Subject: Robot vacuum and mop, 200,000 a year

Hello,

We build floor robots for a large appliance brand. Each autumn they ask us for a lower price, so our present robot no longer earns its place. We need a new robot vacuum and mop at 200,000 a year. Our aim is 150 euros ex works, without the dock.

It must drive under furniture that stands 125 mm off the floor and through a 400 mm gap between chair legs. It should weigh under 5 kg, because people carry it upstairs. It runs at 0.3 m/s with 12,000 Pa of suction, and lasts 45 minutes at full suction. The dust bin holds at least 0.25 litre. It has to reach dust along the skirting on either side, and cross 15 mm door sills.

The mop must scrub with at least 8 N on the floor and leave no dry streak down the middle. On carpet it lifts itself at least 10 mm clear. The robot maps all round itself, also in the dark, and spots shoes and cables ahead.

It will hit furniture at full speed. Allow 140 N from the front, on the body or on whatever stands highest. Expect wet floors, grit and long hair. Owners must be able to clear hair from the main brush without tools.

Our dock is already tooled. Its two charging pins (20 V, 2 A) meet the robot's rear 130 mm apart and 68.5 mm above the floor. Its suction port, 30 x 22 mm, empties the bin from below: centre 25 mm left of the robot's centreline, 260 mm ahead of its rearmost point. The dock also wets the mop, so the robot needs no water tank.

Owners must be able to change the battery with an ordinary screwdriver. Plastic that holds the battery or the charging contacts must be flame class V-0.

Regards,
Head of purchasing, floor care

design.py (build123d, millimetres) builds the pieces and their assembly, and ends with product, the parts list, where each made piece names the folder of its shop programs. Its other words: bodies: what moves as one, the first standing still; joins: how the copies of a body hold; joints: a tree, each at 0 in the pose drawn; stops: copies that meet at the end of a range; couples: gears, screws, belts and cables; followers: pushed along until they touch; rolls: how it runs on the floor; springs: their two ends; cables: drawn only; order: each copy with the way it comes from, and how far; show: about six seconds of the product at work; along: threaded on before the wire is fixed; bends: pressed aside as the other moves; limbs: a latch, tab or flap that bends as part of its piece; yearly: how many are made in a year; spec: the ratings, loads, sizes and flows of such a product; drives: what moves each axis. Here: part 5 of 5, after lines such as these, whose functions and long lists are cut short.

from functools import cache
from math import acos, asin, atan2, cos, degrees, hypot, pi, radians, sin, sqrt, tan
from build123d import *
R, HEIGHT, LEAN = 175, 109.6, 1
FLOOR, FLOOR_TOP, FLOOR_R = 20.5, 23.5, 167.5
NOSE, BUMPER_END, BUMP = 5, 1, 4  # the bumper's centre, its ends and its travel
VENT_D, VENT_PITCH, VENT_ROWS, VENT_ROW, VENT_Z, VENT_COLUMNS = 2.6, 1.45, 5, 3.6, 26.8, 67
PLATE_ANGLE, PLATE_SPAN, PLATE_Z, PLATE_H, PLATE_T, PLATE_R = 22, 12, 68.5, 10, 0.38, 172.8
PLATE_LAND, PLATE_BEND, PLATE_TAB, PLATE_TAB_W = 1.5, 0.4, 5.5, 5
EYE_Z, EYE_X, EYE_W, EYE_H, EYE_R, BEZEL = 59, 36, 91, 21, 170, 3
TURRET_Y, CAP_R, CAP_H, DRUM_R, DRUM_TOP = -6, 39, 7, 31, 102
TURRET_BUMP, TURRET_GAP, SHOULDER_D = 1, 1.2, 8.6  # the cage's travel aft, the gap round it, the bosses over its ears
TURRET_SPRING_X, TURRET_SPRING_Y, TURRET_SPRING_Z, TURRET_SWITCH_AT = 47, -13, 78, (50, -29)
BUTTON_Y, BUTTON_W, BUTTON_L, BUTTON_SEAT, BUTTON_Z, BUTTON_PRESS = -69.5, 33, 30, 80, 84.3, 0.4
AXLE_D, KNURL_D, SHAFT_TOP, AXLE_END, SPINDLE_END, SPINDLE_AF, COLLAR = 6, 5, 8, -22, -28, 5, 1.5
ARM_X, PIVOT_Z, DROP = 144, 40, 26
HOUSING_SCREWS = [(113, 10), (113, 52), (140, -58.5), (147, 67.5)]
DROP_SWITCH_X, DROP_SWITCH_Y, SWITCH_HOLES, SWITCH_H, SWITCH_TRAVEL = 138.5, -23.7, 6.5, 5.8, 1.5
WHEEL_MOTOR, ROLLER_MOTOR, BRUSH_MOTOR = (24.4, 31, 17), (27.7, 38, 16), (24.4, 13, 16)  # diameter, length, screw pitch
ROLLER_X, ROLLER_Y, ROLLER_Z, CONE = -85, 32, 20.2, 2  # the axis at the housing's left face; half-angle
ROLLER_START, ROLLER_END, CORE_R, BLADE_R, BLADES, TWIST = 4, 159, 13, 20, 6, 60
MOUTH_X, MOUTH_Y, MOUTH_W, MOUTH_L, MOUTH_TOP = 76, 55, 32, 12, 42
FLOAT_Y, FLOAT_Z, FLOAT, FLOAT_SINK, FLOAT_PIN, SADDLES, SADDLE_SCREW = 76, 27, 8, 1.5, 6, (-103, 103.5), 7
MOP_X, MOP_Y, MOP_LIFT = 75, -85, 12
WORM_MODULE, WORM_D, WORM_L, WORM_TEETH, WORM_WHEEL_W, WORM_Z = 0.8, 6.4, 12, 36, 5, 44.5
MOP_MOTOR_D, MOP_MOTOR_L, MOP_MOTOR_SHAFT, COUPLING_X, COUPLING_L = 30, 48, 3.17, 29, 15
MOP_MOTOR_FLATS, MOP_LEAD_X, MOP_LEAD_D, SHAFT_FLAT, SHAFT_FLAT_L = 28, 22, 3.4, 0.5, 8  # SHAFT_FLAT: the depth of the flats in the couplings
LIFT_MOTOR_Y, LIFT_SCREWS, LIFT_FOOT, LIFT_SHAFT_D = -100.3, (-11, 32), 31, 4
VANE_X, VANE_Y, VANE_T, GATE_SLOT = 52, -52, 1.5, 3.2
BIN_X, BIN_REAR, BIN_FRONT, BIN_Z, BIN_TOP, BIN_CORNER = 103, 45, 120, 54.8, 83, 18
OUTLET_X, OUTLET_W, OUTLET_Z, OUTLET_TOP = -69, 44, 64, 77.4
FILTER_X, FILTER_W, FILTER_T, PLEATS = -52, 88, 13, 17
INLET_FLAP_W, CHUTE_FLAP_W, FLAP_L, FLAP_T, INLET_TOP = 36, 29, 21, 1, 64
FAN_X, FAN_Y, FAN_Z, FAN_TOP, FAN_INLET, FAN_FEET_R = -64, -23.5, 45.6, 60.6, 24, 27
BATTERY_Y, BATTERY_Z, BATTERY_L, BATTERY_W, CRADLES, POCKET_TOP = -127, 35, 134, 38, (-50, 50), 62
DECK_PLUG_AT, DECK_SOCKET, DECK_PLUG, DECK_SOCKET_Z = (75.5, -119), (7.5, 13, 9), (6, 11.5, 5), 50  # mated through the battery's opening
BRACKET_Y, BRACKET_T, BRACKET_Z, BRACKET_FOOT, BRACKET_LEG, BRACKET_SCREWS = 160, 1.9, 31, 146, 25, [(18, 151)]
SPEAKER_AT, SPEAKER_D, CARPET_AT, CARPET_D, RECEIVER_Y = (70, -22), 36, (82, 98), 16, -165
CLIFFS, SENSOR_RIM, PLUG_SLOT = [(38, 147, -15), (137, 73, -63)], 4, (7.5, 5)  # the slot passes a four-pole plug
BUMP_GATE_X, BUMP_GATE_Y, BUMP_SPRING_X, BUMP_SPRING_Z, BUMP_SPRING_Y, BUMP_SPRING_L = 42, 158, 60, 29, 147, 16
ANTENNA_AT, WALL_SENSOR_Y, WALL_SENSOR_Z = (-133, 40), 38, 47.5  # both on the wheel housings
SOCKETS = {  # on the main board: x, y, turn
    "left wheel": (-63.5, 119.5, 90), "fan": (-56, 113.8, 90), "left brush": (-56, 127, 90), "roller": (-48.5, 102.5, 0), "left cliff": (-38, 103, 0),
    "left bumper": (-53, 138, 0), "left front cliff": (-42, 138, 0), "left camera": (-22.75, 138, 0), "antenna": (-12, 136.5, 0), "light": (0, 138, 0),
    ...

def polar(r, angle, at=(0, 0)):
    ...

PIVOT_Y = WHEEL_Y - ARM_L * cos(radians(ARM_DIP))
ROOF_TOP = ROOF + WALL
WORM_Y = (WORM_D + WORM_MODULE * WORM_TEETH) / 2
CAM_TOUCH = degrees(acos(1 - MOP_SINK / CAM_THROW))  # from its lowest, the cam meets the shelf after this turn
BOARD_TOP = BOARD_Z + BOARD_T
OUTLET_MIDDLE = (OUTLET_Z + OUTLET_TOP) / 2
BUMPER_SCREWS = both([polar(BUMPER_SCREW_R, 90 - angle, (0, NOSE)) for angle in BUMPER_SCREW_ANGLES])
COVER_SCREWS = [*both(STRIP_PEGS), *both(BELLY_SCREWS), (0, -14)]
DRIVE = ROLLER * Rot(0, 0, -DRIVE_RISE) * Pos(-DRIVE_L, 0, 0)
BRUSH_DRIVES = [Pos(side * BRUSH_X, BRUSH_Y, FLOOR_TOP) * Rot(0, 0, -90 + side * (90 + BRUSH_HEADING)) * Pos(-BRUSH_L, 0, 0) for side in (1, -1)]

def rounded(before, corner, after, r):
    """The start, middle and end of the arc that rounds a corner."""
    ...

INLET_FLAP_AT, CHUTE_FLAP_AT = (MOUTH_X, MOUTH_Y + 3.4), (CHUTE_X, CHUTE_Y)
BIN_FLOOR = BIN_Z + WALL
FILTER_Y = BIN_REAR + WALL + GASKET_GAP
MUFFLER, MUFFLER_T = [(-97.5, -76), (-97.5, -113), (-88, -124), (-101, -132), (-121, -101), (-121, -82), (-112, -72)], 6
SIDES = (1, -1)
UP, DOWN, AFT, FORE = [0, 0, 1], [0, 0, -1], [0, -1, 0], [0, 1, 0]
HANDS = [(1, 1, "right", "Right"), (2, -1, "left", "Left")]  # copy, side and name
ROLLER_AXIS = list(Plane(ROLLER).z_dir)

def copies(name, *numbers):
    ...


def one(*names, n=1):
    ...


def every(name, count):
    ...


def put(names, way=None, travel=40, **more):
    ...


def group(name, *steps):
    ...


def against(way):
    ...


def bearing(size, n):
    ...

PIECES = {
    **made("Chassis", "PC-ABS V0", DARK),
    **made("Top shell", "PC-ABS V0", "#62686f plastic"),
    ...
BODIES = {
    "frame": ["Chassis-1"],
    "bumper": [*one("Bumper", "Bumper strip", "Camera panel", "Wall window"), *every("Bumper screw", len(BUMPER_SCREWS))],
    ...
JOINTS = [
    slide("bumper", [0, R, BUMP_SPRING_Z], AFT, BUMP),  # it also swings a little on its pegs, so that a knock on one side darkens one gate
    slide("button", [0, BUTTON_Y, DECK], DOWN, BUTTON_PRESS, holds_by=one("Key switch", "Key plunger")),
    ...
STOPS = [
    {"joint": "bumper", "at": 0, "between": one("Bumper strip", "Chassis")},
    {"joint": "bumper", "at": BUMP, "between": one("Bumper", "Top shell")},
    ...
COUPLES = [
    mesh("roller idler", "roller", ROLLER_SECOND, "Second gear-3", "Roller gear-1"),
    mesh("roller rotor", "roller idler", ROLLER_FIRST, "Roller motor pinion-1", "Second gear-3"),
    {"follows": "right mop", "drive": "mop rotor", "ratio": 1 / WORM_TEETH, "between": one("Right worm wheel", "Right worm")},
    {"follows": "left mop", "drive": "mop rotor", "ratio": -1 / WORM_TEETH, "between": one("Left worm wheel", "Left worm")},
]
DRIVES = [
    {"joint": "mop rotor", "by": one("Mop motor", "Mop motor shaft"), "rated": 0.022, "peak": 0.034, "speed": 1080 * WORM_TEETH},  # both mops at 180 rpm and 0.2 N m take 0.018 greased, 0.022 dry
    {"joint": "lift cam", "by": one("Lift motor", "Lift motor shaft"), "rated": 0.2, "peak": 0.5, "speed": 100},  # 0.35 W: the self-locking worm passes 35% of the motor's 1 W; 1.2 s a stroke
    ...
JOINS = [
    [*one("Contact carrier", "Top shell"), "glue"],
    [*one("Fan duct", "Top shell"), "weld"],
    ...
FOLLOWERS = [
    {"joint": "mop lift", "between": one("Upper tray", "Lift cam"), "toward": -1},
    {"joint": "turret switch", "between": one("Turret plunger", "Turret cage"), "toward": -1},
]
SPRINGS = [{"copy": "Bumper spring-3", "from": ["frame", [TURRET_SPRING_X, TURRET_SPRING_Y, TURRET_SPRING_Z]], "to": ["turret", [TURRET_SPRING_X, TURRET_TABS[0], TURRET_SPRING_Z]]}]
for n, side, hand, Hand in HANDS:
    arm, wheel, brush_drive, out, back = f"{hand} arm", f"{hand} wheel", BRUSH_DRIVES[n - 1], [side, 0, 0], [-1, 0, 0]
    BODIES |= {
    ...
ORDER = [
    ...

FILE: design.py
    group(
        "roller drive",
        put("Roller gearcase-1"),
        put(one("Roller motor", "Roller motor pinion"), against(ROLLER_AXIS)),
        put(every("Roller motor screw", 2), ROLLER_AXIS),
        put("@roller spindle", against(ROLLER_AXIS)),
        put(bearing(686, 5), ROLLER_AXIS),
        *[put(names, ROLLER_AXIS) for names in ("Roller gear pin-1", "Roller gear-1", "Second gear-3", "Roller gear cover-1", copies("Roller case screw", 1, 2))],
    ),
    group(
        "roller module",
        put("Roller housing-1"),
        put("Felt seal-1", DOWN, 50),
        put("@roller drive", ROLLER_AXIS, 60),
        put(copies("Roller case screw", 3, 4), ROLLER_AXIS),
        put("Bellows-1", UP),
    ),
    group("guard", put("Roller guard-1"), put("Guard lip-1", DOWN)),
    group("caster axle", put("Caster wheel-1"), put("Caster pin-1", [1, 0, 0])),
    group("lift", put(one("Lift motor", "Lift motor shaft")), put("Lift cam-1", FORE)),
    group("camera bar", put("Camera bracket-1"), put([*every("Camera", 2), "Fill light-1"], FORE), put("Camera window-1", FORE)),
    group("board", put("Main board-1"), put("Vision processor-1", UP), put("Thermal pad-1", UP)),
    group("contacts", put("Contact carrier-1"), *[put(f"Charging plate-{n}", (*polar(1, side * PLATE_ANGLE - 90), 0)) for n, side, *_ in HANDS]),
    group(
        "upper body",
        put("Top shell-1"),
        put("@contacts", path=[[0, 0.5, 0], [0, 0, 40]]),
        put(one("Fan duct", "Turret switch", "Turret plunger"), DOWN, 70),
        put("Turret cage-1", DOWN, 90),
        put("Bumper spring-3", DOWN, 70),
        put(one("Lidar base", "Lidar drum"), DOWN, 90),
        put(every("Lidar screw", 4), DOWN),
        *[put(names, UP) for names in (every("Deck magnet", 4), one("Key switch", "Key plunger"), "Trim ring-1", "Button-1", "Turret cap-1")],
    ),
    group("front bumper", put("Bumper-1"), put("Camera panel-1", AFT), put("Wall window-1", [-1, 0, 0])),
    group("right housing", put("Right wheel housing-1"), put("Wall sensor-1", [1, 0, 0])),
    group("left housing", put("Left wheel housing-1"), put("Antenna-1", UP)),
    group("sealed filter", put("Filter-1"), put("Bin gasket-2", AFT)),
    group("sealed lid", put("Bin lid-1"), put("Lid gasket-1", DOWN)),
    group("dust bin", put("Bin-1"), put("Inlet flap-1", UP), put(one("Chute flap", "Chute gasket"), DOWN), put("Bin gasket-1", AFT), put("@sealed filter", UP), put("@sealed lid", UP)),
    group("top lid", put("Lid-1"), put(every("Lid magnet", 4), DOWN)),
    put("Chassis-1"),
    put(["Caster fork-1", *every("Cliff sensor", 4), "Carpet sensor-1"], DOWN),
    *[
        put(names, UP, 90)
        for names in (
            "Caster washer-1", "Caster screw-1", "@right wheel module", "@left wheel module", "@right housing", "@left housing",
            every("Housing screw", 2 * len(HOUSING_SCREWS)), one("Drop switch", "Drop plunger"), one("Drop switch", "Drop plunger", n=2), every("Wheel spring", 2),
            "@roller module", every("Pivot cap", 2), every("Pivot screw", 4), "@right brush drive", "@left brush drive", every("Brush case screw", 4),
            "@lift", "Lift gate-1", every("Lift screw", 3), "@mop gearbox", "@right guide", "@left guide",
            every("Fan mount", 3), one("Fan", "Fan impeller"), "Fan gasket-1", "Muffler-1", "Exhaust duct-1", every("Duct screw", 2),
            [*one("Speaker", "Dock receiver", "Deck socket"), *every("Bumper gate", 2), *every("Bumper spring", 2)], every("Gate screw", 2),
            "@board", every("Board screw", 5), "Heat spreader-1", every("Spreader screw", 2), "@camera bar", every("Bracket screw", 2), "Grille-1",
        )
    ],

    # Every lead is plugged into the board while it lies open; those of the upper body share one plug
    put("@upper body", UP, 90),
    put(every("Shell screw", 6), DOWN, 70),
    put("Deck plug-1", UP),
    put("@front bumper", FORE, 190),
    *[put(names, DOWN) for names in ("Bumper strip-1", every("Bumper screw", len(BUMPER_SCREWS)), "Bottom cover-1", every("Bottom screw", len(COVER_SCREWS)))],

    # What the owner changes goes on last
    put("@cone roller", path=[[(SPINDLE_END + ROLLER_START - 0.3) * v for v in ROLLER_AXIS], [0, 0, -60]]),
    *[put(names, DOWN) for names in ("@caster axle", "@guard", "@right tufted brush", "@left tufted brush", every("Brush screw", 2), "@right mop head", "@left mop head")],
    *[put(names, UP, 80) for names in ("Battery-1", "Battery pad-1", "Battery hatch-1", every("Hatch screw", 2), "@dust bin", "@top lid")],
]


# Supply rails, all on the main board
#   CELLS  the pack through a 10 A fuse, 14.4 V; switched off, only the charger's divider hangs on it (40 uA)
#   VBAT   CELLS through the main switch, 7.1 A at full suction: the fan and seven H-bridges; the button closes it and the controller holds it
#   DOCK   the charging plates, 20 V, 2 A: a stand-alone step-down charger (precharge, 1.5 A, 16.8 V, thermistor, timer) feeds CELLS
#   +5V    step-down converter from VBAT or DOCK, 1.5 A: vision processor, lidar, cameras, fill light, speaker
#   +3V3   linear regulator, 0.2 A: controller, encoders, sensors
# Wheels, roller, brushes, mops and lift have an H-bridge each (limited to 2 A; lift to 1 A, brushes to 0.4 A); the fan and the lidar bring their drivers and take a speed signal.
# A jam shows in the shunts of roller, brushes and mops, the wheels' encoders and the lift's gates.
# The button, a jam, a dropped wheel or a cliff makes the controller put the bridges to sleep and stop the fan; bumper and turret make it back off.
# Each cable below is named by its socket on the board; the turret's switch shares the button's.

LANE_X, LOW_LANE_X, UNDER_WELL, OVER_PLUGS, UNDER_RIBS = 113.5, 106.5, 48.5, 42, 75.2  # the ways of the harness
RED, BLUE, ASH, JET = "red rubber", "blue rubber", "grey rubber", "black rubber"


def cable(d, finish, *route):
    """A lead along corners (x, y, z, and its body if that moves), bent at three diameters."""
    corners, through = [Vector(*p[:3]) for p in route], []
    ways = [(b - a).normalized() for a, b in zip(corners, corners[1:])]
    for k, p in enumerate(route):
        if k in (0, len(ways)):
            stations = [(corners[k], ways[max(k - 1, 0)])]
        else:
            start, _, end = rounded(*corners[k - 1 : k + 2], 3.1 * d)
            stations = [(start, ways[k - 1]), (end, ways[k])]
        through += [[p[3] if len(p) > 3 else "frame", [round(v, 2) for v in at], [round(v, 3) for v in way]] for at, way in stations]
    return {"d": d, "finish": finish, "through": through}


def twin(d, apart, *route):
    """A red and a black lead side by side, each so far (x, y) off the route."""
    return [cable(d, finish, *[(x + way * apart[0], y + way * apart[1], *rest) for x, y, *rest in route]) for way, finish in ((1, RED), (-1, JET))]


def plug(socket, z=OVER_PLUGS, shift=0):
    """The last two corners of a lead: down into its socket."""
    x, y, _ = SOCKETS[socket]
    return [(x + shift, y, z), (x + shift, y, BOARD_TOP)]


def lane(z, turn_in, socket, shift=0):
    """Forward between the right wheel housing and the bin's well, then under the well to a socket."""
    fall = [(LANE_X, turn_in - 12 - (z - UNDER_WELL), z)]
    x, y, _ = SOCKETS[socket]
    slant = [(x + shift + turn_in - y, turn_in, UNDER_WELL)] if turn_in > y else []
    return [(LANE_X, 0, z), *fall, (LANE_X, turn_in, UNDER_WELL), *slant, *plug(socket, UNDER_WELL, shift)]


def deck_lead(d, finish, pole, *route):
    """A lead of the upper body; it bows out far enough for its plug to be drawn up through the battery's opening."""
    x, y = DECK_PLUG_AT[0], DECK_PLUG_AT[1] + 2.2 * pole
    return cable(d, finish, *route, (route[-1][0], y, UNDER_RIBS), (x, y, UNDER_RIBS), (x, y, DECK_SOCKET_Z + DECK_SOCKET[2] + DECK_PLUG[2]))


def deck_socket(pole, x):
    """The first two corners of a lead from the deck's socket to the board."""
    y = DECK_PLUG_AT[1] + 2.2 * pole
    return [(DECK_PLUG_AT[0] + DECK_SOCKET[0] / 2, y, DECK_SOCKET_Z + 2), (x, y, DECK_SOCKET_Z + 2)]


PLATE_TABS = [(*polar(PLATE_R - PLATE_TAB, side * PLATE_ANGLE + PLATE_SPAN / 2 + 0.7 - 90), PLATE_Z) for side in SIDES]
ENCODER_X, ENCODER_R = ARM_X - WHEEL_MOTOR[1] - 2.6, WHEEL_MOTOR[0] / 2 - 0.5
CABLES = [
    cable(4, RED, (BATTERY_L / 2, BATTERY_Y + 16.5, 66), (100, BATTERY_Y + 16.5, 66), (100, -75, UNDER_WELL), (100, -22, UNDER_WELL), (LANE_X, 0, UNDER_WELL), (LANE_X, 58, UNDER_WELL),
          (LANE_X, SOCKETS["battery"][1], 37), (SOCKETS["battery"][0] + 7, SOCKETS["battery"][1], 35.6)),  # level into its side-entry socket
    cable(3, BLUE, (MOP_LEAD_X, MOP_Y + WORM_Y + MOP_MOTOR_D / 2, WORM_Z, "mop lift"), (MOP_LEAD_X, -22, WORM_Z, "mop lift"), (46, -33, 45), (80, -28, 52.4), *lane(52.4, 82, "mop")),
    deck_lead(1.6, RED, -1, PLATE_TABS[0], (88, -139, PLATE_Z), (99, -132, UNDER_RIBS)),
    cable(1.6, RED, *deck_socket(-1, 106), (105, -85, 55.3), (103, -22, 55.3), *lane(55.3, 85.5, "charge", 1)),
    deck_lead(1.6, JET, -2, PLATE_TABS[1], (-36, -157, PLATE_Z - 4), (-27, -162, 60), (27, -162, 58), (74, -151, 58), (94, -135, 70)),
    cable(1.6, JET, *deck_socket(-2, 108), (107, -85, 57.3), (104, -22, 57.3), *lane(57.3, 88, "charge", -1)),
    *twin(0.9, (0.5, -0.5), (27, LIFT_MOTOR_Y, 39), (46, LIFT_MOTOR_Y, 39), (46, LIFT_MOTOR_Y, UNDER_RIBS), (96, -92, UNDER_RIBS), (97, -70, 59.6), (101, -22, 59.6), *lane(59.6, 90.5, "lift")),
    cable(1.8, ASH, (VANE_X, VANE_Y + 5, WORM_Z + MOP_LIFT + 1), (VANE_X, VANE_Y + 5, 62), (92, -30, 62), *lane(62, 93, "lift gate")),
    cable(1.6, ASH, (0, RECEIVER_Y, FLOOR_TOP + 14), (0, RECEIVER_Y, 51), (35, -163.5, 51), (75, -151, 51), (111, -120, 64.4), (104, -22, 64.4), *lane(64.4, 95.5, "receiver")),
    *twin(0.9, (0.5, -0.5), (SPEAKER_AT[0], SPEAKER_AT[1] + 6, FLOOR_TOP + 14), (SPEAKER_AT[0], SPEAKER_AT[1] + 6, 66.6), *lane(66.6, 98, "speaker")),
    deck_lead(2.2, ASH, 2, (61, TURRET_Y, 69.2), (88, TURRET_Y - 4, 69.2), (99, -40, UNDER_RIBS)),
    cable(2.2, ASH, *deck_socket(2, 104), (104, -90, 52), (104, -50, 69.2), (104, -22, 69.2), *lane(69.2, 101, "lidar")),
    deck_lead(1.6, ASH, 1, (10, BUTTON_Y - 3, BUTTON_SEAT + 0.3), (10, BUTTON_Y - 3, UNDER_RIBS), (10, -52, UNDER_RIBS), (101.5, -52, UNDER_RIBS)),
    deck_lead(1.2, ASH, 0, (TURRET_SWITCH_AT[0] + 6.4, TURRET_SWITCH_AT[1], 77), (58, TURRET_SWITCH_AT[1], UNDER_RIBS + 0.4), (66, TURRET_SWITCH_AT[1], UNDER_RIBS), (103.5, -46, UNDER_RIBS)),
    cable(1.6, ASH, *deck_socket(1, 110), (110, -90, 52), (106.5, -50, 71.8), (105, -22, 71.8), *lane(71.8, 103.5, "button")),
    cable(1.6, ASH, (162.6, WALL_SENSOR_Y + 5.5, WALL_SENSOR_Z), (162.6, 48.2, WALL_SENSOR_Z), (142, 71, WALL_SENSOR_Z), (90, 101.5, OVER_PLUGS), *plug("wall")),
    cable(1.6, ASH, (*CARPET_AT, FLOOR), (*CARPET_AT, OVER_PLUGS), *plug("carpet")),
    cable(3, RED, (FAN_X - 18.8, FAN_Y, 38), (-99, FAN_Y, 38), (-101, -3, 38), (-LOW_LANE_X, 25, 41.5), (-LOW_LANE_X, 96, 41.5), (-76, 98, 43), *plug("fan", 46)),
    *twin(1.4, (1, 0), (*(DRIVE * Pos(-12.8, 5.3, 2 - ROLLER_MOTOR[1])).position, "roller float"), *plug("roller", 49)),
    *twin(1, (0.6, 0), (0, BRACKET_Y, EYE_Z), *plug("light", EYE_Z)),
    cable(1.2, JET, (ANTENNA_AT[0], ANTENNA_AT[1] + 18, ROOF_TOP + 0.7), (ANTENNA_AT[0], 70, ROOF_TOP + 0.7), (-116, 112, 66), (-92, 127.5, 60), (-40, 127.5, 56), *plug("antenna", 56)),
]
for n, side, hand, _ in HANDS:
    arm, (front, beside), brush_motor_at = f"{hand} arm", [(side * x, y) for x, y, _ in CLIFFS], BRUSH_DRIVES[n - 1].position
    round_gearcase = [(-LOW_LANE_X, 100, 45), (-76, 102, 47)] if side < 0 else [(LOW_LANE_X, SOCKETS["right wheel"][1], 45)]
    past_sockets = [(-100, 99, 37.8), (-60, 96, 37.8), (-48, 97, 38.5)] if side < 0 else [(86, 104, 37.8)]
    CABLES += [
        cable(3, JET, (side * ENCODER_X, PIVOT_Y + ENCODER_R, PIVOT_Z, arm), (side * ENCODER_X, -19, PIVOT_Z + 2.5, arm), (side * LOW_LANE_X, -6, 45), *round_gearcase, *plug(f"{hand} wheel", 45 if side > 0 else 47)),
        cable(1.6, ASH, (side * (DROP_SWITCH_X - 6.4), DROP_SWITCH_Y, ROOF_TOP + 1.4), (side * ENCODER_X, DROP_SWITCH_Y, ROOF_TOP + 1.4), (side * ENCODER_X, PIVOT_Y, PIVOT_Z + ENCODER_R, arm)),
        *twin(1, (0, 0.6), (brush_motor_at.X - side * 11.8, brush_motor_at.Y + 3, 44), *plug(f"{hand} brush", 44)),
        cable(1.6, ASH, (*beside, FLOOR), (*beside, 37.8), *past_sockets, *plug(f"{hand} cliff")),
        cable(1.4, ASH, (*front, FLOOR), (*front, OVER_PLUGS), *plug(f"{hand} front cliff")),
        cable(1.6, ASH, (side * BUMP_GATE_X, BUMP_GATE_Y - 4, FLOOR_TOP + 8), (side * BUMP_GATE_X, BUMP_GATE_Y - 4, OVER_PLUGS), *plug(f"{hand} bumper")),
        cable(2.4, JET, (side * EYE_X, BRACKET_Y, EYE_Z), (side * EYE_X, 148, EYE_Z), *plug(f"{hand} camera", EYE_Z)),
    ]

# The air: up the roller's mouth and past the inlet flap to the filter; from behind the filter through the fan, and out through the grille.
FLAP_ROOT, FLAP_OPEN = 2.5, 70  # the inlet flap bends so far ahead of its middle, by so many degrees
INLET_FLAP = {
    "name": "inlet flap", "of": "Inlet flap-1", "box": [[-INLET_FLAP_W, -FLAP_L, -1], [INLET_FLAP_W, FLAP_ROOT, FLAP_T + 1]],
    "at": [MOUTH_X, INLET_FLAP_AT[1] + FLAP_ROOT, INLET_TOP + FLAP_T / 2], "axis": [-1, 0, 0], "range": [0, FLAP_OPEN],
}
FLOWS = [
    {"of": "air", "bar": 0.12, "in": [MOUTH_X + 10, MOUTH_Y, ROLLER_Z], "out": [FILTER_X, FILTER_Y + FILTER_T + 8, BIN_FLOOR + 7], "open": {"inlet flap": FLAP_OPEN}, "shut": {"inlet flap": 0}, "bore": 8},
    {"of": "air", "bar": 0.12, "in": [OUTLET_X, BIN_REAR, OUTLET_MIDDLE], "out": [*MUFFLER[2], VENT_Z + 2 * VENT_ROW], "bore": 8},
]
KNOCKS = [{"on": piece, "newtons": 140, "way": AFT} for piece in one("Bumper", "Turret cap")]  # running into furniture at 0.3 m/s

product = {
    "name": "Robot vacuum and mop",
    "yearly": 200000,
    "pieces": PIECES,
    "bodies": BODIES,
    "joins": JOINS,
    "joints": JOINTS,
    "stops": STOPS,
    "couples": COUPLES,
    "drives": DRIVES,
    "springs": SPRINGS,
    "followers": FOLLOWERS,
    "limbs": [INLET_FLAP],
    "bends": [
        *[["Bellows-1", other] for other in one("Bin", "Top shell")],
        *[[tuft, "Roller guard-1"] for tuft in every("Bristles", 4)],
    ],
    "rolls": {"along": FORE, "wheels": [["right wheel", "Tyre-1"], ["left wheel", "Tyre-2"], ["caster wheel", "Caster wheel-1"]]},
    "cables": CABLES,
    "order": ORDER,
    "show": [
        {"move": {"roll": 300, "mop rotor": 720 * WORM_TEETH, "roller": -1440, "inlet flap": FLAP_OPEN, "right brush": 720, "left brush": 720, "lidar": 1080, "fan": 2160}, "seconds": 2.5, "steady": True},
        {"move": {"bumper": BUMP, "turret": TURRET_BUMP, "lidar": 1260}, "seconds": 0.4},
        {"move": {"bumper": 0, "turret": 0, "roll": 220, "lift cam": 180 - CAM_TOUCH, "lidar": 1800}, "seconds": 1.2},
        {"move": {"roll": 380, "roller float": FLOAT / 2, "roller": -2520, "right brush": 1260, "left brush": 1260, "lidar": 2340, "fan": 3600}, "seconds": 1.2, "steady": True},
        {"move": {"lift cam": 0, "roller float": 0, "mop rotor": 1080 * WORM_TEETH, "lidar": 2880}, "seconds": 1.2},
    ],
    "spec": {"size": [None, None, HEIGHT], "grams": 4500, "volts": 14.4, "watts": 102, "flows": FLOWS, "loads": KNOCKS},
}
